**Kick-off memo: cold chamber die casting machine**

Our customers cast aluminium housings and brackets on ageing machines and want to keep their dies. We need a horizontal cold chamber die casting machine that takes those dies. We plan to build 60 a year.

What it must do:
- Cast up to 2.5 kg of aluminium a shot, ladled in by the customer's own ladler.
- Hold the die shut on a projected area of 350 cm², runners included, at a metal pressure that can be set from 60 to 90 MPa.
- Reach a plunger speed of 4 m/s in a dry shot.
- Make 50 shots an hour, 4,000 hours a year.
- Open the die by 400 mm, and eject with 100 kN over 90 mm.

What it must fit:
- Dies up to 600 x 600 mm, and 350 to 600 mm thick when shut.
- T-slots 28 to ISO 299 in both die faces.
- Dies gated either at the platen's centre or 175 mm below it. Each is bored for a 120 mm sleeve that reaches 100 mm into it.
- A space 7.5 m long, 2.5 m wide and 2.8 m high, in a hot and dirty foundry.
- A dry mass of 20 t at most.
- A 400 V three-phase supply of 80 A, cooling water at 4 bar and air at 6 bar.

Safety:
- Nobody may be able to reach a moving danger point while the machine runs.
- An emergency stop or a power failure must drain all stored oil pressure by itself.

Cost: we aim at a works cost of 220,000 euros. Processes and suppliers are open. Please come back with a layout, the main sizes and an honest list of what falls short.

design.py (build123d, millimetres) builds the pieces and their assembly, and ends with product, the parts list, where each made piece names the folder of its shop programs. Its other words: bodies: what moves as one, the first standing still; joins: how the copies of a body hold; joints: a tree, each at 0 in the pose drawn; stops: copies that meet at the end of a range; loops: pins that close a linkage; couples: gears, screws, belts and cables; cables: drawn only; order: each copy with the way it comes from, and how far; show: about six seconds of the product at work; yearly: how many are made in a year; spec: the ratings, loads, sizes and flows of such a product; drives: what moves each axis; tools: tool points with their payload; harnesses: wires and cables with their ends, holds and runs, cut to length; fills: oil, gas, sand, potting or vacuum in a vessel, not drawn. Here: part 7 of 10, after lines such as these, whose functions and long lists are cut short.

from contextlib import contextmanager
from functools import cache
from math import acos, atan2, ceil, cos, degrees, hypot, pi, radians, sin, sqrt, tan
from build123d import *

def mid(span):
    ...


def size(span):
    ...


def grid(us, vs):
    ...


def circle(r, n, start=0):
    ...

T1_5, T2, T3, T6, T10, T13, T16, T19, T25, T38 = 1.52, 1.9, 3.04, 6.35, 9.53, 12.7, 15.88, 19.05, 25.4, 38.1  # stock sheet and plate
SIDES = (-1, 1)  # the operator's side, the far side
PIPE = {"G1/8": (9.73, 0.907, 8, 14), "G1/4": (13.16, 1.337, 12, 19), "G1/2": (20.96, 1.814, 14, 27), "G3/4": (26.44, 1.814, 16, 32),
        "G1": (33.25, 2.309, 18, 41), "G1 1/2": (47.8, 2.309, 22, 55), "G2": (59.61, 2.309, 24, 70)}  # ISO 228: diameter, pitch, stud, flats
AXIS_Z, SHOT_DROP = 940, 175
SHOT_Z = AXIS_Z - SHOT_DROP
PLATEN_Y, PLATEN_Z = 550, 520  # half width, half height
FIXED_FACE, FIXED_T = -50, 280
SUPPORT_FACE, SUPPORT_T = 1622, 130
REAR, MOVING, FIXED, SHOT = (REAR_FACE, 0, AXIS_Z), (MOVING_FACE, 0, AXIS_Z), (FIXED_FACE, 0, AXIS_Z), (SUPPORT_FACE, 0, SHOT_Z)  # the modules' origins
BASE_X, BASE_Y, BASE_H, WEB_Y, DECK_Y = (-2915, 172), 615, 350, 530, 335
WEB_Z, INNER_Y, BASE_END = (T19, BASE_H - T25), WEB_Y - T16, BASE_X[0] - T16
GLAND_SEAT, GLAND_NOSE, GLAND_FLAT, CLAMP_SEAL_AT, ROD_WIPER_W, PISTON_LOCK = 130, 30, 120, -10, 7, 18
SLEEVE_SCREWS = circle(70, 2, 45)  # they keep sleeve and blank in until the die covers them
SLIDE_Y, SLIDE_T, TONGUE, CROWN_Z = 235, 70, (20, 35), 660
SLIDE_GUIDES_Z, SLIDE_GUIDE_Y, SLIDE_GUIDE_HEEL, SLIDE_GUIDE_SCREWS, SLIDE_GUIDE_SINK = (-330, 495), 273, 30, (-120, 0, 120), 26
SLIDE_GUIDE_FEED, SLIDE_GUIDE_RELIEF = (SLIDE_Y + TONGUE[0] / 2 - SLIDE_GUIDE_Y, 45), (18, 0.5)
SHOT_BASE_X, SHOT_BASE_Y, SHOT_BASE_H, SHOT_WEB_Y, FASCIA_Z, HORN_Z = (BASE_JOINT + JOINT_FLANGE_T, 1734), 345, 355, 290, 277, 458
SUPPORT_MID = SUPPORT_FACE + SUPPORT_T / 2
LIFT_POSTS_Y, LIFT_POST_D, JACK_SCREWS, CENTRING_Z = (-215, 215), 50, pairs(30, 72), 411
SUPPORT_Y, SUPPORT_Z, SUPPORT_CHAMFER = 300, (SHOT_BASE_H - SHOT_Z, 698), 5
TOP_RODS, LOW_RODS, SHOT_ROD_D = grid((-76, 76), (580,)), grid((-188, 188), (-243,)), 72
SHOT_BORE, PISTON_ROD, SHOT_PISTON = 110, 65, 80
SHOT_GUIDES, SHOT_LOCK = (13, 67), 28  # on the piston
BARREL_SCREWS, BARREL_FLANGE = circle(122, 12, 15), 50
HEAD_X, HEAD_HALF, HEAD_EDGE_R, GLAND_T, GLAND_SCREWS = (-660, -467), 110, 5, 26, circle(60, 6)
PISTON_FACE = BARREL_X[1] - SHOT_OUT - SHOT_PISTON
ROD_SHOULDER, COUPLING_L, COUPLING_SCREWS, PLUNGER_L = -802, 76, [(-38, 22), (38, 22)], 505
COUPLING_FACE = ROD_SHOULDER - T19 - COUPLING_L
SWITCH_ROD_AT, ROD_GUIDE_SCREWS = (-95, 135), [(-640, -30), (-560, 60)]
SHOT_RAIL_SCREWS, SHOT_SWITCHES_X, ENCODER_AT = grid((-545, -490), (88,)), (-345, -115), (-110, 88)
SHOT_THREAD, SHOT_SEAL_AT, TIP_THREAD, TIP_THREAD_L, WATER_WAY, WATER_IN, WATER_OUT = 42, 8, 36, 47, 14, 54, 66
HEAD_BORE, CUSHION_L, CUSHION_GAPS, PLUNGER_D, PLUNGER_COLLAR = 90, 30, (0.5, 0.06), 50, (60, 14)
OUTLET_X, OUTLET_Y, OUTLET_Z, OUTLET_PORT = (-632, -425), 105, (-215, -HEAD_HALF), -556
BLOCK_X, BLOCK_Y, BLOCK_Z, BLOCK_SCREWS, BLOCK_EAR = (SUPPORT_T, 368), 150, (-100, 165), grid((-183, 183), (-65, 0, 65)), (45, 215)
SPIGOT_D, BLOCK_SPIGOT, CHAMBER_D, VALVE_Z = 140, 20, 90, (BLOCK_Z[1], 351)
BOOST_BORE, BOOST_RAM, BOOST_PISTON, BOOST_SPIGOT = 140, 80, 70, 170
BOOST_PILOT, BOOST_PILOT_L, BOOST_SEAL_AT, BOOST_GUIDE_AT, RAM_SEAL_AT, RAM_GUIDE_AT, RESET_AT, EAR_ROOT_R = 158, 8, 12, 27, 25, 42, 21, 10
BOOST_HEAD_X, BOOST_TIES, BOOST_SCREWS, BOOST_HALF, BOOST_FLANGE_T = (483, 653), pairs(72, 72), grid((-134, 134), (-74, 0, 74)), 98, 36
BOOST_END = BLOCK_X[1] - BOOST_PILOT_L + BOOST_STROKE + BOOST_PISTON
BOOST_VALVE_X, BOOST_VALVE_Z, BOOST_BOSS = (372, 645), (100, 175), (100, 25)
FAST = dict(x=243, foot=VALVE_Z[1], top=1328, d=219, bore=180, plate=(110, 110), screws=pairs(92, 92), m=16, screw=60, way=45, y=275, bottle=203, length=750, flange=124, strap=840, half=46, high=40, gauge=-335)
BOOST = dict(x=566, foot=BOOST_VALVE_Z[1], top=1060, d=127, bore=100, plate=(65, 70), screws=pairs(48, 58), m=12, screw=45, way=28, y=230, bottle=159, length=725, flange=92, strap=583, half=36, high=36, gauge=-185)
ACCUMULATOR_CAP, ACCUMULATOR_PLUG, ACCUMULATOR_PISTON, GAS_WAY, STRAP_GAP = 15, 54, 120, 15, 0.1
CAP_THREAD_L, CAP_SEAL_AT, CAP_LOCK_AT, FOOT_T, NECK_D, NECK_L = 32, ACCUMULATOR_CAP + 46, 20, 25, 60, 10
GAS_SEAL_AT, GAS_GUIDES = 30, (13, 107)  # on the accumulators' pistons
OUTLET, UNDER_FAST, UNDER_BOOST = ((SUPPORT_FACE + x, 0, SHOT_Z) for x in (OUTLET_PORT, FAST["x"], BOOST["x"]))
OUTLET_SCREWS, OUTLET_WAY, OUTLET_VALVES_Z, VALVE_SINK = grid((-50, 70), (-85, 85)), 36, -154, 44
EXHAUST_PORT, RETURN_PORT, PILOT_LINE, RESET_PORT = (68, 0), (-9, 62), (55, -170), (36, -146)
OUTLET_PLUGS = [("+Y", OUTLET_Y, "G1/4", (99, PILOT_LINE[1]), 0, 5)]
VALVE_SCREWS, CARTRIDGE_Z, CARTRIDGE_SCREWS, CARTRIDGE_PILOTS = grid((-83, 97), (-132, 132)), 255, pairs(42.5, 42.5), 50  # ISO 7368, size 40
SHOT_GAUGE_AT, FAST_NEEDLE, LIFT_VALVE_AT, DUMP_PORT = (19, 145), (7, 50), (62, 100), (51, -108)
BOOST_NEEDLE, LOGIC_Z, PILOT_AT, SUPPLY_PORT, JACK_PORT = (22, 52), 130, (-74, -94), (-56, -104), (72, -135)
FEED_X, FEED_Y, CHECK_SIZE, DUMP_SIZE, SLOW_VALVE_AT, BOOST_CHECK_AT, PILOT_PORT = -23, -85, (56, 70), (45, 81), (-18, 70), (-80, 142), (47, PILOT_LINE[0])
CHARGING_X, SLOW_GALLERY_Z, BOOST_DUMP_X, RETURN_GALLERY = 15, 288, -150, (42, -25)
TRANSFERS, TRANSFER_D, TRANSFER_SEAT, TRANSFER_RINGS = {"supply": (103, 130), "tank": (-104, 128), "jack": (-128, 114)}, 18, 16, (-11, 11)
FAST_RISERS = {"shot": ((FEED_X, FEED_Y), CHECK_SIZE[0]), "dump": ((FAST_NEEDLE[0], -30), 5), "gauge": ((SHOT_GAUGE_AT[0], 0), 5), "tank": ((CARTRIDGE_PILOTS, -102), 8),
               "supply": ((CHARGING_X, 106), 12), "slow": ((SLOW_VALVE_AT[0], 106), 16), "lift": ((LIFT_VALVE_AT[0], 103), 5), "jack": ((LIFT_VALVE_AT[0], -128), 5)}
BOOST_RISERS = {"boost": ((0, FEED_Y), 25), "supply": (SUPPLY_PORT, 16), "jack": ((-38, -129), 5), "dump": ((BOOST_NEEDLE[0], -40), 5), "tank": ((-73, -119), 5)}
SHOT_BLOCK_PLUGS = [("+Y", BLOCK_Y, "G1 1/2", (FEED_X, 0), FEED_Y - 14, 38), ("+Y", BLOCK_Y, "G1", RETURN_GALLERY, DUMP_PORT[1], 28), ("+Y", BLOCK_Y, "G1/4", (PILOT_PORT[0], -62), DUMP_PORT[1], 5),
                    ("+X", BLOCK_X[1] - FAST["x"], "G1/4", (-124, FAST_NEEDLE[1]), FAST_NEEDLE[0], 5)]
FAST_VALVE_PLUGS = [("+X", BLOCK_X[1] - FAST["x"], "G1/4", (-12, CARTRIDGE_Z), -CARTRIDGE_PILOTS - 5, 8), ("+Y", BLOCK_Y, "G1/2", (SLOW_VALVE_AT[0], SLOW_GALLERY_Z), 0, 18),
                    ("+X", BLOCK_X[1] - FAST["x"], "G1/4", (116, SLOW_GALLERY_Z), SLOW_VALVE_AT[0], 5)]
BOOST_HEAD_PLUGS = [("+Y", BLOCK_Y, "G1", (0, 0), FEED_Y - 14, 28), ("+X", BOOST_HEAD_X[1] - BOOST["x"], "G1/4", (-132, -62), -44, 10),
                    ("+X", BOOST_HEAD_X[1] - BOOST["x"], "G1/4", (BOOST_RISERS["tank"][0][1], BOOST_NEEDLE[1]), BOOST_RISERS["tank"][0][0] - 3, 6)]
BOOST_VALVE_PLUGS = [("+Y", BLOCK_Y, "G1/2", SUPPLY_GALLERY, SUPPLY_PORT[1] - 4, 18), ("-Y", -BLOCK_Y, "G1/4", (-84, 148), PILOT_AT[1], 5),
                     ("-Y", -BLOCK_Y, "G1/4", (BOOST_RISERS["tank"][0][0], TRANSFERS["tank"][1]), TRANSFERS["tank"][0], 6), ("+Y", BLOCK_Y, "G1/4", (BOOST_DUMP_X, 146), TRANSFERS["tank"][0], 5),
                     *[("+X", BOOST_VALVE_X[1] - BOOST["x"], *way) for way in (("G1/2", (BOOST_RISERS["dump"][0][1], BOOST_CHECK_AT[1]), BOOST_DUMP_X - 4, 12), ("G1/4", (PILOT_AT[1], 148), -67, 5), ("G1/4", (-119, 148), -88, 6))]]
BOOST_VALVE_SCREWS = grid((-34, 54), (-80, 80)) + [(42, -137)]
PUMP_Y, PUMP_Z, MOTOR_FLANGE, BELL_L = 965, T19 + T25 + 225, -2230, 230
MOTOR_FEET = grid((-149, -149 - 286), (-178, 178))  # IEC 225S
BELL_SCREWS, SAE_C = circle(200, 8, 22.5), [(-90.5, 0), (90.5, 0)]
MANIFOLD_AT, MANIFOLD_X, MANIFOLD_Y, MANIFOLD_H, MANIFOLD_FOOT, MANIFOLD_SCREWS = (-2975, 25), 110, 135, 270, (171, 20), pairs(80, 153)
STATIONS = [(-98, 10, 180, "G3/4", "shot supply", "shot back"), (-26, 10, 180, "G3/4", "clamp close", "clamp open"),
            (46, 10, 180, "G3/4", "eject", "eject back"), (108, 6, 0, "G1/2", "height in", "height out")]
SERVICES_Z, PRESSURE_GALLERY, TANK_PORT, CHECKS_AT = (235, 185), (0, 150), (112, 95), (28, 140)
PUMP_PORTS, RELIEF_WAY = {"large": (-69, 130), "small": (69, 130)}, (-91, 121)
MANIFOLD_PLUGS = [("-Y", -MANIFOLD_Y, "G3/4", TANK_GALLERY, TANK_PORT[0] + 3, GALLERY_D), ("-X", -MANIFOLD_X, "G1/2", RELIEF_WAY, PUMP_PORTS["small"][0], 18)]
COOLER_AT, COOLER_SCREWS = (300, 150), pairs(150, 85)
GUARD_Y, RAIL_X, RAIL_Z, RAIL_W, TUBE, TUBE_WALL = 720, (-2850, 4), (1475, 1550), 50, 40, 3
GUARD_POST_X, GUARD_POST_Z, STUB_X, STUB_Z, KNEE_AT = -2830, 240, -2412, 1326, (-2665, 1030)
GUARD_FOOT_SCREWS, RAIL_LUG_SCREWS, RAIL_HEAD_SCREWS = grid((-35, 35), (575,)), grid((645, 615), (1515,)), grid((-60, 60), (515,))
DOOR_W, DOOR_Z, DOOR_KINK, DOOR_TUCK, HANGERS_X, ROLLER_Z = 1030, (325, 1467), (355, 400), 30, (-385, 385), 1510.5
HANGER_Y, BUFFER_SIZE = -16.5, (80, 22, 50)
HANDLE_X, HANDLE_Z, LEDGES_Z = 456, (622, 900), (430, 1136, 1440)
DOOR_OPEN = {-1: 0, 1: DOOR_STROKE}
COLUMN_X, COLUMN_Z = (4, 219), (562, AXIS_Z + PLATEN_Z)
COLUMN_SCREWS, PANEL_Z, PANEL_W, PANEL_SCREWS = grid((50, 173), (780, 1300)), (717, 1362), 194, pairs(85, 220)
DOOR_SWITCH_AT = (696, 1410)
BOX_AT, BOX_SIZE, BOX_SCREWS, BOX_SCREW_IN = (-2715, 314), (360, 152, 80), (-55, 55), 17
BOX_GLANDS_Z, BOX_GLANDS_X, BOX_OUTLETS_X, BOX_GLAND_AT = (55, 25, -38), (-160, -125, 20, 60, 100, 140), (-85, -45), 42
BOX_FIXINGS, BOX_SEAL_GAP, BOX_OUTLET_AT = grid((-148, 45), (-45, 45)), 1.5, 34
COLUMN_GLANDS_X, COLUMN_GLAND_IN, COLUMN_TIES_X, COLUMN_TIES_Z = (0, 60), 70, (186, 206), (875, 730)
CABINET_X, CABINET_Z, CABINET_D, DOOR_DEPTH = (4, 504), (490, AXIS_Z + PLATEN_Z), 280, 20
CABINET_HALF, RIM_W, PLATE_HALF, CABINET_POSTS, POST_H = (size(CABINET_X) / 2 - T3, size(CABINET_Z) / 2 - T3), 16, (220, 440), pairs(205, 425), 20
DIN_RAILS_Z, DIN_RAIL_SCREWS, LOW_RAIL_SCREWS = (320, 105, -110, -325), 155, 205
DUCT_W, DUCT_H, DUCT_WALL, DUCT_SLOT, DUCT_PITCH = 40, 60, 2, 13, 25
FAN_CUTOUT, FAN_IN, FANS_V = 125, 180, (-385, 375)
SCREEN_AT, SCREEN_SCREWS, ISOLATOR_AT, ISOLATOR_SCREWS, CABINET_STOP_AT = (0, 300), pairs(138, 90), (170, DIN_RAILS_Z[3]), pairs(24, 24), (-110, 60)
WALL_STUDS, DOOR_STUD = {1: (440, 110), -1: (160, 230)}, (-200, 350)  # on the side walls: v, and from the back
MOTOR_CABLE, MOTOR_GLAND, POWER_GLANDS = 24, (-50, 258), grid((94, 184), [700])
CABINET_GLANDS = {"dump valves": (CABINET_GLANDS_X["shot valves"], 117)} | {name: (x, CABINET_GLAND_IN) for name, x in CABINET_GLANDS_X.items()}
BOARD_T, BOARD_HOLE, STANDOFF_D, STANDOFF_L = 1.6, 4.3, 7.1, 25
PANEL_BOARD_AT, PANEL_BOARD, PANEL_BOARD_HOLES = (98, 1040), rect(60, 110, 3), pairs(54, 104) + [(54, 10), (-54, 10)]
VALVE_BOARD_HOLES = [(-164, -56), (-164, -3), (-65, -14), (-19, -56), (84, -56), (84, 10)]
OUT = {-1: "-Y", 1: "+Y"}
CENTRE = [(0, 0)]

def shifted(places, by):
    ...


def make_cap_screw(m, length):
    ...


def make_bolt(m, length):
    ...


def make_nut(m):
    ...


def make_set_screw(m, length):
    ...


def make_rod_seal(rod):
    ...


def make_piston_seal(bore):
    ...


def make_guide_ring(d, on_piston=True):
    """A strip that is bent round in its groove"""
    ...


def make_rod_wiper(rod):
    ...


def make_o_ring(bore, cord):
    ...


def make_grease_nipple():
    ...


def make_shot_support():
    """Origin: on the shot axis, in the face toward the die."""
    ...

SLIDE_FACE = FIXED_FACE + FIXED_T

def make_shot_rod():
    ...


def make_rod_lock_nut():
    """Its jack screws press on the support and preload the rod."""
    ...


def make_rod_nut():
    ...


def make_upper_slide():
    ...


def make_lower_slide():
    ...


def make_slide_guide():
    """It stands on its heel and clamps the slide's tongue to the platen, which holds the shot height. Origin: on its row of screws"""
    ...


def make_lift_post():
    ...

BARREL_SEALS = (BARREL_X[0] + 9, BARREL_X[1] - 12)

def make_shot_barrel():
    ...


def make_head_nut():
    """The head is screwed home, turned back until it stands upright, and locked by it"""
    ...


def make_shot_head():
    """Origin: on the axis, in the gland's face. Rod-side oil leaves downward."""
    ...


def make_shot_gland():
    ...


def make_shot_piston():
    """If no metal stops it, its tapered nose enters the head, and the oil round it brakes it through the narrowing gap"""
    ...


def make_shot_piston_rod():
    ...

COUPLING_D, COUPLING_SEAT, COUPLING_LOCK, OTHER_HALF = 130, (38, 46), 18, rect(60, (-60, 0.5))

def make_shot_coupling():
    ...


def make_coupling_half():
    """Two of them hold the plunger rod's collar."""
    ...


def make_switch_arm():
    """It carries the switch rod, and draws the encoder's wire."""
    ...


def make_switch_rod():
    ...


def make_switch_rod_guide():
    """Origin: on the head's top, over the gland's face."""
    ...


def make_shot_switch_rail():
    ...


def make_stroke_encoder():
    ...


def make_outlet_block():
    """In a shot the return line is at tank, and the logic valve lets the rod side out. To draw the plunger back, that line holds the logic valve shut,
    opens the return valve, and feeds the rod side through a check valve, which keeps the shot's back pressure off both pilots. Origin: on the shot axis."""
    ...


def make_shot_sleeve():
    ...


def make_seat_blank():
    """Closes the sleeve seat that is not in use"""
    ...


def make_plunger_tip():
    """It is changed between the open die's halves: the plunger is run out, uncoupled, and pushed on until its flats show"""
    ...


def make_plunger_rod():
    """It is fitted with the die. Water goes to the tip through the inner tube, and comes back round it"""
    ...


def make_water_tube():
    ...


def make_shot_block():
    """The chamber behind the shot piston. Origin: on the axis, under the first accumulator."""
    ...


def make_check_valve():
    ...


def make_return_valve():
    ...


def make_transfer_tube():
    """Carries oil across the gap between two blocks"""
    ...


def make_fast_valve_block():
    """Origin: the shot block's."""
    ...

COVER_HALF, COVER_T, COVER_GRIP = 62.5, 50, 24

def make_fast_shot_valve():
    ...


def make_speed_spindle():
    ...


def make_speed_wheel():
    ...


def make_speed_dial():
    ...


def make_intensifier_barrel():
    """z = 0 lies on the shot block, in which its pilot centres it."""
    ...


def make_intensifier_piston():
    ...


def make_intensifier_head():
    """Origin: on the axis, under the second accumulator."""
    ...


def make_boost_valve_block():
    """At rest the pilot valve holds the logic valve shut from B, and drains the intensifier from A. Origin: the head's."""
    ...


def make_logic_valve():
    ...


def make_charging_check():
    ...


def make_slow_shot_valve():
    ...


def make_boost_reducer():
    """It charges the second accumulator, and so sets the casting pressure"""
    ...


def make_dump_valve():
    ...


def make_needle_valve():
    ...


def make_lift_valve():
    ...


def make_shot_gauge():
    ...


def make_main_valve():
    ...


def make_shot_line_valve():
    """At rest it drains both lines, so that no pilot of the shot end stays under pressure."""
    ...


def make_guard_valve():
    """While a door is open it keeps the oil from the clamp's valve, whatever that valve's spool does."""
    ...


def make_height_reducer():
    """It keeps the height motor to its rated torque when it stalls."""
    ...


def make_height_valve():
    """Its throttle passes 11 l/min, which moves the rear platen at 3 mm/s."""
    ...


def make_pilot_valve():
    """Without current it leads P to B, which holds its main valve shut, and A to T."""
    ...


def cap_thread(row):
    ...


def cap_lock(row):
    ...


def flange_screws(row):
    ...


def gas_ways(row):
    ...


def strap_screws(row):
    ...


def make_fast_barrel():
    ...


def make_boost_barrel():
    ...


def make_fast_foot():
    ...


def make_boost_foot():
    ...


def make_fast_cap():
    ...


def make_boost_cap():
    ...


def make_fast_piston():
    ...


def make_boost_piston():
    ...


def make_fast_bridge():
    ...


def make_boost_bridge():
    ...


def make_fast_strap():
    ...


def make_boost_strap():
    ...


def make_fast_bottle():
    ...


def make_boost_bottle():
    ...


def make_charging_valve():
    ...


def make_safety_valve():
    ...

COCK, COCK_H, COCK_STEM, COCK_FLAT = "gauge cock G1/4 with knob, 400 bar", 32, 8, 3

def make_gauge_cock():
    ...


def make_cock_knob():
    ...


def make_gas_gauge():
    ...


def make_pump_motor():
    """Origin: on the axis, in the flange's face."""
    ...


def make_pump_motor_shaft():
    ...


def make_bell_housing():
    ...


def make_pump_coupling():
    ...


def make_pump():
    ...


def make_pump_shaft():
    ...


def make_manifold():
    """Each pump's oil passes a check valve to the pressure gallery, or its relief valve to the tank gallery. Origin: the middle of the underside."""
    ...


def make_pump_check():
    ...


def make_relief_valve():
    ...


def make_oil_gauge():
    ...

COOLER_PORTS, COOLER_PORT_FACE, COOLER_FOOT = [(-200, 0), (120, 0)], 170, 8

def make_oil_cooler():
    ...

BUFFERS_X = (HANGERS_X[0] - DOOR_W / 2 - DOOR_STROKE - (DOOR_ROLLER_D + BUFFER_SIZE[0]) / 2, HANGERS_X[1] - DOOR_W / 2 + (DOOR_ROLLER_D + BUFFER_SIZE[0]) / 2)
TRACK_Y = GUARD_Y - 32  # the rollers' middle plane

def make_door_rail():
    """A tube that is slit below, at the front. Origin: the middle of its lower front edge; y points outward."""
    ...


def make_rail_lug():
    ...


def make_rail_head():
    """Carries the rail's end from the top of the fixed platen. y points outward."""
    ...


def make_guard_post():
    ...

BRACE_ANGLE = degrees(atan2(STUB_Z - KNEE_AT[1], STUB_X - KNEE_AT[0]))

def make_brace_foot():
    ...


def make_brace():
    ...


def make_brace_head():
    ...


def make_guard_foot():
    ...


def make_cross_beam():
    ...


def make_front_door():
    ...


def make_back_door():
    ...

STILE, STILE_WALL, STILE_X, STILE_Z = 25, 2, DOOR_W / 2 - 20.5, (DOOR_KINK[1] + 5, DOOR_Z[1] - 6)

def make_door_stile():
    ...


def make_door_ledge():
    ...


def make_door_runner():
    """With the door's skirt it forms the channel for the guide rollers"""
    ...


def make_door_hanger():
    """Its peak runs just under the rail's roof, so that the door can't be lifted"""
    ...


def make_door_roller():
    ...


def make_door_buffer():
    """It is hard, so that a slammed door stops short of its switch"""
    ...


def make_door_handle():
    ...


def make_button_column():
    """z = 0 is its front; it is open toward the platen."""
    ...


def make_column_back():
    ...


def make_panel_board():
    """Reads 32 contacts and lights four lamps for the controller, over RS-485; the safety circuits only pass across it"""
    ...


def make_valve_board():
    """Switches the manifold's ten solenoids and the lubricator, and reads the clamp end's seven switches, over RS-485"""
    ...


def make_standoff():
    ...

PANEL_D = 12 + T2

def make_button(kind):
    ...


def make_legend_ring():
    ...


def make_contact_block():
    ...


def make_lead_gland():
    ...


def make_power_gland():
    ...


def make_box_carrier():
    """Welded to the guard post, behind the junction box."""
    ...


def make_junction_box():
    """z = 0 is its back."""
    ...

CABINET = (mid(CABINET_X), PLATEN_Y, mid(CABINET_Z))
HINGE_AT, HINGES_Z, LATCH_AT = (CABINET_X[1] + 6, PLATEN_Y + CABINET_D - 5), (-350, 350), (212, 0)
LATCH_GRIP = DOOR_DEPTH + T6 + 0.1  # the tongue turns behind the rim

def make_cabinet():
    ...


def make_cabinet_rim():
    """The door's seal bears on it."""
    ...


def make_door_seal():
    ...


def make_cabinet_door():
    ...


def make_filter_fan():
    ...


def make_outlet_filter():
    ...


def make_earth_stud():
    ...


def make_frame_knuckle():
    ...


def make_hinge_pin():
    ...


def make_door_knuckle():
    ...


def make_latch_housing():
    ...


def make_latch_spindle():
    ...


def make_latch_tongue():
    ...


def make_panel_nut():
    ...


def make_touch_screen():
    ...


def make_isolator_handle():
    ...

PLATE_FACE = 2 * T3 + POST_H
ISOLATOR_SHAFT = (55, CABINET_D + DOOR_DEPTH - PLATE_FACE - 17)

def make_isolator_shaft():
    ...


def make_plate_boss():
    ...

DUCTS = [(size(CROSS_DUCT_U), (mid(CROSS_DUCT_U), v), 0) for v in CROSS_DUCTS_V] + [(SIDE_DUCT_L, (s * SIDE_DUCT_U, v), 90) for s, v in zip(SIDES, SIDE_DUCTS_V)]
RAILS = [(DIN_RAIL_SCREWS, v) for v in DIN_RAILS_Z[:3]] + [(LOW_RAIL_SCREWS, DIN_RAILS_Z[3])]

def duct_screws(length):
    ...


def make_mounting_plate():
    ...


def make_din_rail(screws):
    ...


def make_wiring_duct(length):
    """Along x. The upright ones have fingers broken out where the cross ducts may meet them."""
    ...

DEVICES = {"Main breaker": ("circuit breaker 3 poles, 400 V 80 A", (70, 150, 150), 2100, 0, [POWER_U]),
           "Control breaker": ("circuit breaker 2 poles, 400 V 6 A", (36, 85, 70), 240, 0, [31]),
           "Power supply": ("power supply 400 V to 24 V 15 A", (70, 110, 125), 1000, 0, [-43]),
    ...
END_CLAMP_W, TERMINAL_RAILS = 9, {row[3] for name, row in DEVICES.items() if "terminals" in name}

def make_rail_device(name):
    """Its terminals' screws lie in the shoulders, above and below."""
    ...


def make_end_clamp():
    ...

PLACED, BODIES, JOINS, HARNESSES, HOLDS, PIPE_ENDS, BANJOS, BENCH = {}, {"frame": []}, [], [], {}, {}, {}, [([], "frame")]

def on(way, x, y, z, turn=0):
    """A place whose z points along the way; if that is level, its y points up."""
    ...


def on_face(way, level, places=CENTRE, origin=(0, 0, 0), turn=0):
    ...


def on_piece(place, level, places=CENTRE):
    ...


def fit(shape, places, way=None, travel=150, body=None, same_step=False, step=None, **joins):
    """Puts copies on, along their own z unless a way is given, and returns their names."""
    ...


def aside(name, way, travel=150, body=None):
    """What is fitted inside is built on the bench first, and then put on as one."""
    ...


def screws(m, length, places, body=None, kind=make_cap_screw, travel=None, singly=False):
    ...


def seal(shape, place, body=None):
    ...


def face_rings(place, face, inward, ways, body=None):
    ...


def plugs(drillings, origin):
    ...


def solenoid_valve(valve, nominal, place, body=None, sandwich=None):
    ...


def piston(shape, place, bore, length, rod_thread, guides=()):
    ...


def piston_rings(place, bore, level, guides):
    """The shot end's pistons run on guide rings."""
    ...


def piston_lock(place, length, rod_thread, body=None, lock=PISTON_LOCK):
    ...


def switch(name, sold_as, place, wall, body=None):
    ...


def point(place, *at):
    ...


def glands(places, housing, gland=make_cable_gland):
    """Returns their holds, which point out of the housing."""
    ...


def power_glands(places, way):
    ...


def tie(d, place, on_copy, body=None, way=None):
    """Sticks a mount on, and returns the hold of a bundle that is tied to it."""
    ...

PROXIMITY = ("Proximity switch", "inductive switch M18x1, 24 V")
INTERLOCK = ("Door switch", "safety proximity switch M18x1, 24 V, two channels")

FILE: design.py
def fit_shot_cylinder():
    ahead = lambda x, places=CENTRE: on_face("-X", x, places, SHOT)
    fit(make_shot_sleeve(), Pos(FIXED_FACE, 0, SHOT_Z), "-X", 400)
    fit(make_seat_blank(), Pos(*FIXED), "-X")
    screws(8, 20, on_face("-X", 9, SLEEVE_SCREWS + shifted(SLEEVE_SCREWS, (0, -SHOT_DROP)), FIXED), travel=60)
    fit(make_upper_slide(), on("+X", SLIDE_FACE, 0, SHOT_Z + TOP_RODS[0][1]), body="shot unit")
    fit(make_lower_slide(), on("+X", SLIDE_FACE, 0, SHOT_Z + LOW_RODS[0][1]), body="shot unit")
    guides = [on("+X", SLIDE_FACE, s * SLIDE_GUIDE_Y, AXIS_Z + z, 90 - 90 * s) for s in SIDES for z in SLIDE_GUIDES_Z]
    fit(make_slide_guide(), guides)
    screws(24, 80, [q for guide in guides for q in on_piece(guide, SLIDE_T - SLIDE_GUIDE_SINK, grid([0], SLIDE_GUIDE_SCREWS))])
    fit(make_grease_nipple(), [guide * Pos(*SLIDE_GUIDE_FEED, SLIDE_T) for guide in guides])
    with aside("shot cylinder", "+Z", 1600, "shot unit"):
        fit(make_shot_support(), Pos(*SHOT))
        fit(make_lift_post(), on_face("-Z", SHOT_BASE_H, grid([SUPPORT_MID], LIFT_POSTS_Y)))
        with aside("shot barrel", "-X"):
            fit(make_shot_barrel(), Pos(*SHOT))
            for level in BARREL_SEALS:
                seal(make_piston_seal(SPIGOT_D), ahead(level))
        screws(20, 80, ahead(-BARREL_FLANGE, BARREL_SCREWS))
        with aside("shot piston", "-X", 500, "shot piston"):
            piston(make_shot_piston(), *on_face("+X", PISTON_FACE, origin=SHOT), SHOT_BORE, SHOT_PISTON, SHOT_THREAD, SHOT_GUIDES)
            fit(make_shot_piston_rod(), ahead(PISTON_FACE))
            piston_lock(*on_face("+X", PISTON_FACE, origin=SHOT), SHOT_PISTON, SHOT_THREAD, lock=SHOT_LOCK)
        fit(make_head_nut(), on_face("+X", HEAD_X[1], origin=SHOT), "-X", 450)
        fit(make_shot_head(), Pos(*SHOT) * Pos(HEAD_X[0], 0, 0), "-X", 450)
        with aside("shot gland", "-X", 350):
            gland = fit(make_shot_gland(), ahead(HEAD_X[0]))
            seal(make_rod_seal(PISTON_ROD), ahead(HEAD_X[0] - SHOT_SEAL_AT))
            fit(make_rod_wiper(PISTON_ROD), ahead(HEAD_X[0] - GLAND_T + ROD_WIPER_W), press=gland)
            seal(make_piston_seal(HEAD_BORE), ahead(HEAD_X[0] + 20))
        screws(12, 35, ahead(HEAD_X[0] - GLAND_T + 13, GLAND_SCREWS))
        coupling = fit(make_shot_coupling(), ahead(ROD_SHOULDER), body="shot piston")
        screws(8, 12, on_face("+Y", SHOT_THREAD / 2 + 12, [(ROD_SHOULDER - COUPLING_LOCK, 0)], SHOT), "shot piston", make_set_screw, 45)
        with aside("outlet block", "-Z"):
            fit(make_outlet_block(), Pos(*OUTLET))
            plugs(OUTLET_PLUGS, OUTLET)
            fit(make_logic_valve(), on_face("+X", OUTLET_X[1], [(0, OUTLET_VALVES_Z)], SHOT))
            fit(make_charging_check(), on_face("+Y", OUTLET_Y, [(RETURN_PORT[0], OUTLET_VALVES_Z)], OUTLET))
            face_rings(Pos(*OUTLET), OUTLET_Z[1], -1, [((0, 0), OUTLET_WAY)])
        screws(12, 80, on_face("-Z", OUTLET_Z[0] + VALVE_SINK, OUTLET_SCREWS, OUTLET))
        fit(make_switch_rod_guide(), Pos(*SHOT) * Pos(HEAD_X[0], 0, HEAD_HALF))
        screws(8, 20, on_face("+Z", HEAD_HALF + 8, ROD_GUIDE_SCREWS, SHOT))
        with aside("switch arm", "-X", 750, "shot piston"):
            fit(make_switch_arm(), ahead(COUPLING_FACE + T19))
            fit(make_switch_rod(), on_face("+X", COUPLING_FACE + T19, [SWITCH_ROD_AT], SHOT))
        with aside("shot switches", "-Y"):
            fit(make_shot_switch_rail(), on_face("-Y", -HEAD_HALF, origin=SHOT))
            for place in on_face("-Y", -HEAD_HALF - T6, grid(SHOT_SWITCHES_X, [SWITCH_ROD_AT[1]]), SHOT):
                switch(*PROXIMITY, place, T6)
            fit(make_stroke_encoder(), on_face("-Y", -HEAD_HALF - T6, [ENCODER_AT], SHOT))
        screws(8, 20, on_face("-Y", -HEAD_HALF - T6, SHOT_RAIL_SCREWS, SHOT))
    for k, lock in enumerate(ahead(0, TOP_RODS + LOW_RODS), 1):
        with aside(f"lock nut {k}", "-X", body="shot unit"):
            fit(make_rod_lock_nut(), lock)
            screws(10, 70, on_piece(lock, 70, circle(53, 6)))
    fit(make_shot_rod(), on_face("+X", SLIDE_FACE + 3 - SUPPORT_FACE, TOP_RODS + LOW_RODS, SHOT), travel=1600, body="shot unit")
    fit(make_rod_nut(), on_face("+X", SUPPORT_T - 56, TOP_RODS + LOW_RODS, SHOT), body="shot unit")
    for s in SIDES:  # they centre the support
        fit(make_nut(20), on_face(OUT[s], s * SHOT_BASE_Y, [(SUPPORT_MID, CENTRING_Z)]))
        screws(20, 80, on_face(OUT[s], s * (SUPPORT_Y + 80.2), [(SUPPORT_MID, CENTRING_Z)]), kind=make_bolt)
    fit(make_water_tube(), ahead(COUPLING_FACE), travel=950, body="shot piston", solder=coupling)
    face_rings(*ahead(COUPLING_FACE), 0, -1, [((0, 0), WATER_WAY)], "shot piston")
    with aside("plunger", "-X", 950, "shot piston"):
        fit(make_plunger_rod(), ahead(COUPLING_FACE))
        face_rings(*ahead(COUPLING_FACE), PLUNGER_L, 1, [((0, 0), TIP_THREAD)])
        fit(make_plunger_tip(), ahead(COUPLING_FACE - PLUNGER_L))
    for turn, way in ((0, "+Z"), (180, "-Z")):
        half, = on_face("-X", COUPLING_FACE, origin=SHOT, turn=turn)
        fit(make_coupling_half(), half, way, 80, "shot piston")
        screws(10, 55, on_piece(half, 20, COUPLING_SCREWS), "shot piston", travel=80, singly=True)


def fit_accumulator(name, row, foot, barrel, piston, cap, bridge, bottle, strap):
    x, body = SUPPORT_FACE + row["x"], "shot unit"
    seat, low, top = (Pos(x, 0, SHOT_Z + z) for z in (row["foot"], row["foot"] + FOOT_T - ACCUMULATOR_CAP, row["top"]))
    face_rings(seat, 0, -1, [((0, 0), NECK_D)], body)
    with aside(f"{name} accumulator", "+Z", 1200, body):
        fit(foot, low)
        seal(make_piston_seal(row["bore"]), on_piece(low, CAP_SEAL_AT))
        fit(barrel, on_piece(low, ACCUMULATOR_CAP))
        with aside(f"{name} piston", "+Z", 1000, f"{name} piston"):
            fit(piston, on_piece(low, ACCUMULATOR_CAP + ACCUMULATOR_PLUG))
            piston_rings(*on_piece(low, ACCUMULATOR_CAP + ACCUMULATOR_PLUG), row["bore"], GAS_SEAL_AT, GAS_GUIDES)
        with aside(f"{name} cap", "+Z"):
            fit(cap, top * Rot(180, 0, 0))
            seal(make_piston_seal(row["bore"]), on_piece(top, -CAP_SEAL_AT))
        screws(8, 12, on_face("+X", cap_thread(row) / 2 + 12, cap_lock(row), point(seat, 0, 0, FOOT_T)), kind=make_set_screw, travel=20)
        with aside(f"{name} bridge", "+Z"):
            fit(bridge, top)
            face_rings(top, 0, 1, gas_ways(row))
        fit(bottle, on_piece(top, 0, grid([0], (-row["y"], row["y"]))), "-Z", 400)
        screws(12, 45, on_piece(top, row["high"] - 13, [q for y in (-row["y"], 0, row["y"]) for q in shifted(flange_screws(row), (0, y))]))
        band = (x, 0, SHOT_Z + row["strap"])
        fit(strap, Pos(*band), "+X")
        fit(strap, on("+Z", *band, 180), "-X")
        screws(8, 16, on_face("-X", -STRAP_GAP - T3, strap_screws(row), band))
        fit(make_nut(8), on_face("+X", STRAP_GAP + T3, strap_screws(row), band))
        for s, valve in zip(SIDES, (make_charging_valve(), make_safety_valve())):
            fit(valve, top * on(OUT[s], 0, s * (row["y"] + row["flange"] / 2 + 12), GAS_WAY))
        gauge = top * Pos(0, row["gauge"], row["high"])
        if row is FAST:
            cock = fit(make_gauge_cock(), gauge)
            fit(make_cock_knob(), gauge * on("-Y", 0, -28, 10), same_step=True, press=cock)
            gauge = gauge * Pos(0, 0, COCK_H)
        fit(make_gas_gauge(), gauge)
    for place, (_, y) in zip(on_piece(seat, FOOT_T, row["screws"]), row["screws"]):
        fit(make_cap_screw(row["m"], row["screw"]), place, [[0, 0, 100], [0, 450 if y > 0 else -450, 0]], body=body)


def fit_shot_blocks():
    body, behind = "shot unit", lambda x, places=CENTRE: on_face("+X", x, places, SHOT)
    near, far = (lambda at, origin, s=s: on_face(OUT[s], s * BLOCK_Y, [at], origin) for s in SIDES)
    with aside("shot block", "+X", body=body):
        fit(make_shot_block(), Pos(*UNDER_FAST))
        seal(make_piston_seal(SPIGOT_D), behind(BLOCK_X[0] - BLOCK_SPIGOT / 2))
        seal(make_rod_seal(BOOST_RAM), behind(BLOCK_X[1] - RAM_SEAL_AT))
        seal(make_guide_ring(BOOST_RAM, on_piston=False), behind(BLOCK_X[1] - RAM_GUIDE_AT))
        face_rings(*behind(BLOCK_X[1]), 0, -1, [((0, 0), BOOST_PILOT)])
        plugs(SHOT_BLOCK_PLUGS, UNDER_FAST)
    screws(24, 80, behind(BLOCK_X[0] + BLOCK_EAR[0], BLOCK_SCREWS), body)
    fit(make_intensifier_barrel(), behind(BLOCK_X[1]), body=body)
    screws(20, 120, behind(BOOST_HEAD_X[0] - 21, BOOST_TIES), body)
    seal(make_piston_seal(BOOST_SPIGOT), behind(BOOST_END - 15), body)
    with aside("intensifier piston", "+X", 300, "intensifier"):
        fit(make_intensifier_piston(), on_face("-X", BOOST_END, origin=SHOT))
        piston_rings(*on_face("-X", BOOST_END, origin=SHOT), BOOST_BORE, BOOST_SEAL_AT, [BOOST_GUIDE_AT])
    with aside("intensifier head", "+X", body=body):
        fit(make_intensifier_head(), Pos(*UNDER_BOOST))
        plugs(BOOST_HEAD_PLUGS, UNDER_BOOST)
    for s in SIDES:
        fit(make_cap_screw(16, 60), on_face("-X", BOOST_HEAD_X[0] - BOOST_FLANGE_T, [at for at in BOOST_SCREWS if s * at[0] > 0], SHOT), [[-62, 0, 0], [0, s * 300, 0]], body=body)
    fit(make_check_valve(), on_face("+Z", BLOCK_Z[1] - CHECK_SIZE[1], [(FEED_X, FEED_Y)], UNDER_FAST), body=body)
    fit(make_return_valve(), on_face("+Z", BLOCK_Z[0] + PIPE["G2"][2], [DUMP_PORT], UNDER_FAST, 22), "-Z", body=body)
    face_rings(Pos(*UNDER_FAST), BLOCK_Z[1], -1, FAST_RISERS.values(), body)
    with aside("fast valve block", "+Z", body=body):
        fit(make_fast_valve_block(), Pos(*UNDER_FAST))
        plugs(FAST_VALVE_PLUGS, UNDER_FAST)
    screws(16, 170, on_face("+Z", VALVE_Z[1] - VALVE_SINK, VALVE_SCREWS, UNDER_FAST), body)
    for name, place in zip(TRANSFERS, behind((BLOCK_X[1] + BOOST_VALVE_X[0]) / 2, TRANSFERS.values())):
        with aside(f"{name} tube", "+X", 40, body):
            fit(make_transfer_tube(), place)
            seal(make_o_ring(TRANSFER_D - 3, 2), [place * Pos(0, 0, z) for z in TRANSFER_RINGS])
    face_rings(Pos(*UNDER_BOOST), BOOST_VALVE_Z[0], -1, BOOST_RISERS.values(), body)
    with aside("boost valve block", [[30, 0, 0], [0, 0, 400]], body=body):
        fit(make_boost_valve_block(), Pos(*UNDER_BOOST))
        plugs(BOOST_VALVE_PLUGS, UNDER_BOOST)
    screws(12, 80, on_face("+Z", BOOST_VALVE_Z[1] - 13, BOOST_VALVE_SCREWS, UNDER_BOOST), body)
    cover, = near((0, CARTRIDGE_Z), UNDER_FAST)
    fit(make_fast_shot_valve(), cover, body=body)
    fit(make_speed_spindle(), cover, body="speed wheel", same_step=True)
    screws(20, 50, on_piece(cover, COVER_GRIP, CARTRIDGE_SCREWS), body)
    solenoid_valve(make_pilot_valve(), 6, cover * on("+X", COVER_HALF, 0, COVER_T / 2, 180), body)
    fit(make_speed_wheel(), cover, body="speed wheel")
    screws(6, 16, on_piece(cover, 84), "speed wheel")
    fit(make_speed_dial(), cover, body="speed wheel", snap=["Speed wheel-1"])
    fit(make_logic_valve(), near((0, LOGIC_Z), UNDER_BOOST), body=body)
    fit(make_needle_valve(), near(FAST_NEEDLE, UNDER_FAST) + near(BOOST_NEEDLE, UNDER_BOOST), body=body)
    fit(make_lift_valve(), near(LIFT_VALVE_AT, UNDER_FAST), body=body)
    fit(make_shot_gauge(), near(SHOT_GAUGE_AT, UNDER_FAST), body=body)
    fit(make_slow_shot_valve(), far(SLOW_VALVE_AT, UNDER_FAST), body=body)
    fit(make_charging_check(), far((CHARGING_X, CARTRIDGE_Z), UNDER_FAST), body=body)
    fit(make_boost_reducer(), far(BOOST_CHECK_AT, UNDER_BOOST), body=body)
    fit(make_dump_valve(), far((CARTRIDGE_PILOTS, SLOW_GALLERY_Z), UNDER_FAST), body=body)
    fit(make_dump_valve(), on_face("+Z", BOOST_VALVE_Z[1], [(BOOST_DUMP_X, TRANSFERS["tank"][0])], UNDER_BOOST), body=body)
    solenoid_valve(make_pilot_valve(), 6, *on_face("+Z", BOOST_VALVE_Z[1], [PILOT_AT], UNDER_BOOST, 180), body)
    fit_accumulator("fast", FAST, make_fast_foot(), make_fast_barrel(), make_fast_piston(), make_fast_cap(), make_fast_bridge(), make_fast_bottle(), make_fast_strap())
    fit_accumulator("boost", BOOST, make_boost_foot(), make_boost_barrel(), make_boost_piston(), make_boost_cap(), make_boost_bridge(), make_boost_bottle(), make_boost_strap())


MOTOR, PUMP_AT, MANIFOLD = (MOTOR_FLANGE, PUMP_Y, PUMP_Z), (MOTOR_FLANGE + BELL_L, PUMP_Y, PUMP_Z), (*MANIFOLD_AT, BASE_H)
COOLER = on("-X", BASE_END, *COOLER_AT)

def fit_power_unit():
    with aside("pump set", "+Y", 700):
        fit(make_pump_motor(), Pos(*MOTOR))
        fit(make_pump_motor_shaft(), Pos(*MOTOR), body="pump rotor", same_step=True)
        fit(make_power_gland(), on_face("+X", -130, [MOTOR_GLAND], MOTOR), travel=60)
        fit(make_pump_coupling(), Pos(*MOTOR), "+X", body="pump rotor")
        screws(10, 20, Pos(*MOTOR) * Pos(90, 0, 54), "pump rotor", make_set_screw)
        fit(make_bell_housing(), Pos(*MOTOR), "+X", 250)
        screws(16, 40, on_face("+X", 20, BELL_SCREWS, MOTOR))
        fit(make_pump(), Pos(*PUMP_AT), "+X")
        fit(make_pump_shaft(), Pos(*PUMP_AT), body="pump rotor", same_step=True)
        screws(16, 40, on_face("+X", 18, SAE_C, PUMP_AT))
    for s in SIDES:
        fit(make_bolt(16, 50), on_face("+Z", -197, [at for at in MOTOR_FEET if s * at[1] > 0], MOTOR), [[0, 0, 52], [0, s * 80, 0], [0, 0, 600]])
    with aside("manifold", "-X", 400):
        fit(make_manifold(), Pos(*MANIFOLD))
        plugs(MANIFOLD_PLUGS, MANIFOLD)
        stacks = [(make_shot_line_valve(), None), (make_main_valve(), make_guard_valve()), (make_main_valve(), None), (make_height_valve(), make_height_reducer())]
        for (y, nominal, turn, *_), (valve, sandwich) in zip(STATIONS, stacks):
            solenoid_valve(valve, nominal, *on_face("+Z", MANIFOLD_H, [(0, y)], MANIFOLD, turn), sandwich=sandwich)
        for s, way in zip(SIDES, ("-X", "+X")):
            fit(make_pump_check(), on_face(way, s * MANIFOLD_X, [CHECKS_AT], MANIFOLD))
    screws(12, 35, on_face("+Z", MANIFOLD_FOOT[1], MANIFOLD_SCREWS, MANIFOLD))
    for place in on_face("-Y", -MANIFOLD_Y, PUMP_PORTS.values(), MANIFOLD)[::-1]:
        fit(make_relief_valve(), place, [[0, -100, 0], [-400, 0, 0]])
    fit(make_oil_gauge(), on_face("-Y", -MANIFOLD_Y, [PRESSURE_GALLERY], MANIFOLD), [[0, -110, 0], [-400, 0, 0]])
    fit(make_oil_cooler(), COOLER)
    screws(8, 16, on_piece(COOLER, COOLER_FOOT, COOLER_SCREWS))


INSIDE, PLATE, DOOR = (on("+Y", CABINET[0], PLATEN_Y + level, CABINET[2]) for level in (0, PLATE_FACE, CABINET_D + DOOR_DEPTH))
PANEL, COLUMN_WALL = on("-Y", mid(COLUMN_X), -GUARD_Y - PANEL_D, mid(PANEL_Z)), -PLATEN_Y - T3


def on_side_wall(s, v, deep, turn=0):
    """On the inner face of the cabinet's left or right wall."""
    return INSIDE * on("-X" if s > 0 else "+X", s * CABINET_HALF[0], v, deep, turn)


def on_door(u, v, turn=0):
    return DOOR * Pos(u, v, -T2) * Rot(0, 180, turn)


def fit_board(shape, place, fixings):
    fit(shape, place, travel=200)
    screws(4, 8, on_piece(place, BOARD_T, fixings))


def fit_column():
    for s in SIDES:
        head = on("+Z", mid(COLUMN_X), s * (GUARD_Y - 120), COLUMN_Z[1], 90 - 90 * s)
        fit(make_rail_head(), head)
        screws(12, 35, on_face("+Z", COLUMN_Z[1] + T3, [(mid(COLUMN_X) + x, s * y) for x, y in RAIL_HEAD_SCREWS]))
    behind, = on_face("-Y", -PLATEN_Y, [PANEL_BOARD_AT])
    with aside("button column", "-Y", 300):
        column = fit(make_button_column(), on("+Y", mid(COLUMN_X), -GUARD_Y, mid(COLUMN_Z)))
        back = fit(make_column_back(), on("-Y", mid(COLUMN_X), -PLATEN_Y, mid(COLUMN_Z)), "+Y", weld=column)
        fit(make_standoff(), on_piece(behind, 0, PANEL_BOARD_HOLES), "+Y", press=back)
        HOLDS["column"] = glands(on_face("-Z", COLUMN_Z[0], grid([mid(COLUMN_X) + x for x in COLUMN_GLANDS_X], [COLUMN_GLAND_IN - GUARD_Y])), column)
    screws(8, 20, on_face("-Y", COLUMN_WALL, COLUMN_SCREWS))
    switch(*INTERLOCK, on("+X", COLUMN_X[0] + T3, -DOOR_SWITCH_AT[0], DOOR_SWITCH_AT[1]), T3)
    fit_board(make_panel_board(), behind * Pos(0, 0, STANDOFF_L), PANEL_BOARD_HOLES)


def fit_mounting_plate():
    with aside("mounting plate", "+Y", 350):
        fit(make_mounting_plate(), on_piece(PLATE, -T3))
        for k, (reach, v) in enumerate(RAILS):
            place, edges = PLATE * Pos(0, v, 0), []
            rail = fit(make_din_rail(reach), place)
            screws(5, 8, on_piece(place, 1, grid((-reach, reach), [0])))
            for name, (_, (w, *_), _, row, places) in DEVICES.items():
                for u in places if row == k else ():
                    fit(make_rail_device(name), place * Pos(u, 0, 0), snap=rail)
                    edges += [u + s * (w + END_CLAMP_W) / 2 for s in SIDES]
            edges.sort()
            if k in TERMINAL_RAILS:
                fit(make_end_clamp(), on_piece(place, 0, grid(edges[:3 if v == DIN_RAILS_Z[3] else 1] + edges[-1:], [0])), snap=rail)
        fit(make_isolator_shaft(), PLATE * Pos(*ISOLATOR_AT, ISOLATOR_SHAFT[0]), press=["Isolator-1"])  # the switch's own screw clamps it
        for length, at, turn in DUCTS:
            place = PLATE * on("+Z", *at, 0, turn)
            fit(make_wiring_duct(length), place)
            screws(5, 8, on_piece(place, DUCT_WALL, duct_screws(length)))
        HOLDS["plate"] = [tie(3.7, PLATE * on("+Z", u, 425, 0, 180), "Mounting plate-1") for u in (140, 0)]
    screws(8, 16, on_piece(PLATE, 0, CABINET_POSTS))


HINGES = [Pos(*HINGE_AT, CABINET[2] + z) for z in HINGES_Z]


def fit_cabinet():
    with aside("cabinet", "+Y", 300):
        cabinet = fit(make_cabinet(), INSIDE)
        fit(make_frame_knuckle(), HINGES, "+X", weld=cabinet)
        fit(make_plate_boss(), on_piece(INSIDE, T3, CABINET_POSTS), weld=cabinet)
        for s, at in WALL_STUDS.items():
            fit(make_earth_stud(), on_side_wall(s, *at), "+Y", 300, weld=cabinet)
        fit(make_cabinet_rim(), on_piece(INSIDE, CABINET_D - T6), weld=cabinet)
    screws(8, 20, on_face("+Y", PLATEN_Y + T3, COLUMN_SCREWS))
    fit_mounting_plate()
    switch(*INTERLOCK, on("+X", CABINET_X[0] + T3, *DOOR_SWITCH_AT), T3)
    inlets, over_rim = on_face("-Z", CABINET_Z[0], shifted(CABINET_GLANDS.values(), (0, PLATEN_Y))), [[0, 0, 25], [-RIM_W, CABINET_D, 0]]
    HOLDS.update({("cabinet", name): hold for name, hold in zip(CABINET_GLANDS, glands(inlets[:-2], cabinet) + glands(inlets[-2:], cabinet, make_lead_gland))})
    HOLDS["power"] = power_glands(on_face("-Z", CABINET_Z[0], POWER_GLANDS), over_rim)
    for shape, v in zip((make_filter_fan(), make_outlet_filter()), FANS_V):
        fit(shape, INSIDE * on("-X", -size(CABINET_X) / 2, v, FAN_IN), snap=cabinet)
    HOLDS["roof"] = [tie(5, INSIDE * on("-Y", u, CABINET_HALF[1], 225, 180), "Cabinet-1") for u in (110, -10, -130)]
    HOLDS["wall"] = tie(8.5, on_side_wall(-1, -200, 230, 90), "Cabinet-1")


def fit_cabinet_door():
    latch = DOOR * on("+Z", *LATCH_AT, 0, 180)
    with aside("cabinet door", [[14, 0, 0], [0, 200, 0]], body="cabinet door"):
        leaf = fit(make_cabinet_door(), DOOR * Rot(0, 180, 0))
        fit(make_door_knuckle(), HINGES, "+X", weld=leaf)
        fit(make_earth_stud(), on_door(*DOOR_STUD), weld=leaf)
        fit(make_door_seal(), on_door(0, 0), glue=leaf)
        earth_nut(4)
        HOLDS["leaf"] = tie(8.5, on_door(-205, 90, 90), *leaf)
        fit(make_touch_screen(), on_piece(DOOR, 0, [SCREEN_AT]))
        screws(4, 8, [on_door(*at) for at in shifted(SCREEN_SCREWS, SCREEN_AT)])
        fit(make_legend_ring(), on_piece(DOOR, 0, [CABINET_STOP_AT]))
        fit(make_button("E"), on_piece(DOOR, 1, [CABINET_STOP_AT]))
        fit(make_contact_block(), on_door(*CABINET_STOP_AT))
        fit(make_latch_housing(), latch)
        fit(make_latch_spindle(), latch, body="latch", same_step=True)
        fit(make_panel_nut(), latch * on("-Z", 0, 0, -T2))
        fit(make_latch_tongue(), on_piece(latch, -LATCH_GRIP - 3), "-Y", body="latch")
        screws(6, 16, latch * on("-Z", 0, 0, -LATCH_GRIP - 3), "latch")
    for k, hinge in enumerate(HINGES, 1):
        fit(make_hinge_pin(), hinge, travel=75, press=[f"Frame knuckle-{k}"])
    fit(make_isolator_handle(), on_piece(DOOR, 0, [ISOLATOR_AT]), body="cabinet door")
    screws(4, 8, on_piece(DOOR, 4, shifted(ISOLATOR_SCREWS, ISOLATOR_AT)), "cabinet door")


DOORS = {-1: "front door", 1: "back door"}


def fit_guards():
    for s in SIDES:
        y, turn, inward = s * (GUARD_Y - TUBE / 2), 90 - 90 * s, OUT[-s]
        with aside(f"guard {OUT[s]}", [[0, 0, 25], [-12, 0, 0], [0, 0, 1500]]):
            rail = fit(make_door_rail(), on("+Z", mid(RAIL_X), s * GUARD_Y, RAIL_Z[0], turn))
            fit(make_rail_lug(), on("+X" if s > 0 else "-X", RAIL_X[1] - T10 * (s > 0), s * 630, RAIL_LUG_SCREWS[0][1]), inward, weld=rail)
            post = fit(make_guard_post(), Pos(GUARD_POST_X, y, GUARD_POST_Z), "-Z", weld=rail)
            low = fit(make_brace_foot(), Pos(GUARD_POST_X + TUBE / 2, y, KNEE_AT[1]), inward, weld=post)
            high = fit(make_brace_head(), Pos(STUB_X, y, STUB_Z) * Rot(0, -90, 0), inward, weld=rail)
            fit(make_brace(), Pos(KNEE_AT[0], y, KNEE_AT[1]) * Rot(0, -BRACE_ANGLE, 0), inward, weld=low + high)
            fit(make_guard_foot(), on("+Z", GUARD_POST_X, s * (GUARD_Y - TUBE), BASE_H, turn), inward, weld=post)
            if s < 0:
                fit(make_box_carrier(), BOX, weld=post)
            for x in BUFFERS_X:
                fit(make_door_buffer(), on("-Z", x, s * TRACK_Y, RAIL_Z[1] - TUBE_WALL), "+X", BUFFER_SIZE[0] - x)
                screws(8, 12, Pos(x, s * TRACK_Y, RAIL_Z[1]))
                if x == BUFFERS_X[0]:
                    fit_door(s)
        screws(12, 35, on_face("+Z", BASE_H + T13, [(GUARD_POST_X + x, s * v) for x, v in GUARD_FOOT_SCREWS]))
        screws(8, 12, on_face("+X", COLUMN_X[0] + T3, [(s * v, z) for v, z in RAIL_LUG_SCREWS]))
    fit(make_cross_beam(), Pos(GUARD_POST_X + 20, 0, RAIL_Z[1] + TUBE / 2))
    beam_screws = grid([GUARD_POST_X + 20], [s * (GUARD_Y - RAIL_W / 2) for s in SIDES])
    screws(8, 16, on_face("+Z", RAIL_Z[1] + TUBE_WALL, beam_screws), travel=60)
    fit(make_nut(8), on_face("-Z", RAIL_Z[1] - TUBE_WALL, beam_screws), travel=20)


BOX = on("-Y", BOX_AT[0], -GUARD_Y, BOX_AT[1])


def fit_junction_box():
    w, h, _ = BOX_SIZE
    with aside("junction box", "-Y"):
        box = fit(make_junction_box(), on_piece(BOX, T3))
        fit(make_standoff(), on_piece(BOX, T3, VALVE_BOARD_HOLES), "+Y", press=box)
    screws(5, 8, on_piece(BOX, 2 * T3, BOX_FIXINGS))
    fit_board(make_valve_board(), BOX * Pos(0, 0, T3 + STANDOFF_L), VALVE_BOARD_HOLES)
    side, top, foot = ([BOX * q for q in on_face(way, face, grid(places, [level]))] for way, face, places, level in
                       (("+X", w / 2, BOX_GLANDS_Z, BOX_GLAND_AT), ("+Y", h / 2, BOX_GLANDS_X, BOX_GLAND_AT), ("-Y", -h / 2, BOX_OUTLETS_X, BOX_OUTLET_AT)))
    HOLDS.update({("box", "+X"): glands(side, box), ("box", "+Y"): glands(top[:2], box, make_lead_gland) + glands(top[2:], box), ("box", "-Y"): glands(foot, box)})


def fit_door(s):
    middle = -DOOR_W / 2 - DOOR_OPEN[s]
    door, inward = on("+Z", middle, s * GUARD_Y, 0, 90 - 90 * s), OUT[-s]
    with aside(DOORS[s], "+X", DOOR_W + DOOR_OPEN[s] + 50, DOORS[s]):
        skin = fit(make_back_door() if s > 0 else make_front_door(), door)
        stiles = fit(make_door_stile(), on_piece(door, STILE_Z[0], grid((-STILE_X, STILE_X), [-T2 - STILE / 2])), inward, weld=skin)
        fit(make_door_ledge(), [door * Pos(0, -T2 - STILE / 2, z) for z in LEDGES_Z], inward, weld=skin + stiles)
        fit(make_door_runner(), door * Pos(0, -DOOR_TUCK - T2, DOOR_Z[0]), inward, weld=skin)
        fit(make_door_hanger(), [door * on("+Y", x, HANGER_Y, ROLLER_Z) for x in HANGERS_X], "+Z", weld=skin)
        fit(make_door_roller(), [door * on("-Y", x, HANGER_Y, ROLLER_Z) for x in HANGERS_X])
        fit(make_door_handle(), on(OUT[s], middle + HANDLE_X, s * GUARD_Y, mid(HANDLE_Z)))
        screws(8, 12, on_face(inward, s * (GUARD_Y - T2), grid([middle + HANDLE_X], HANDLE_Z)))
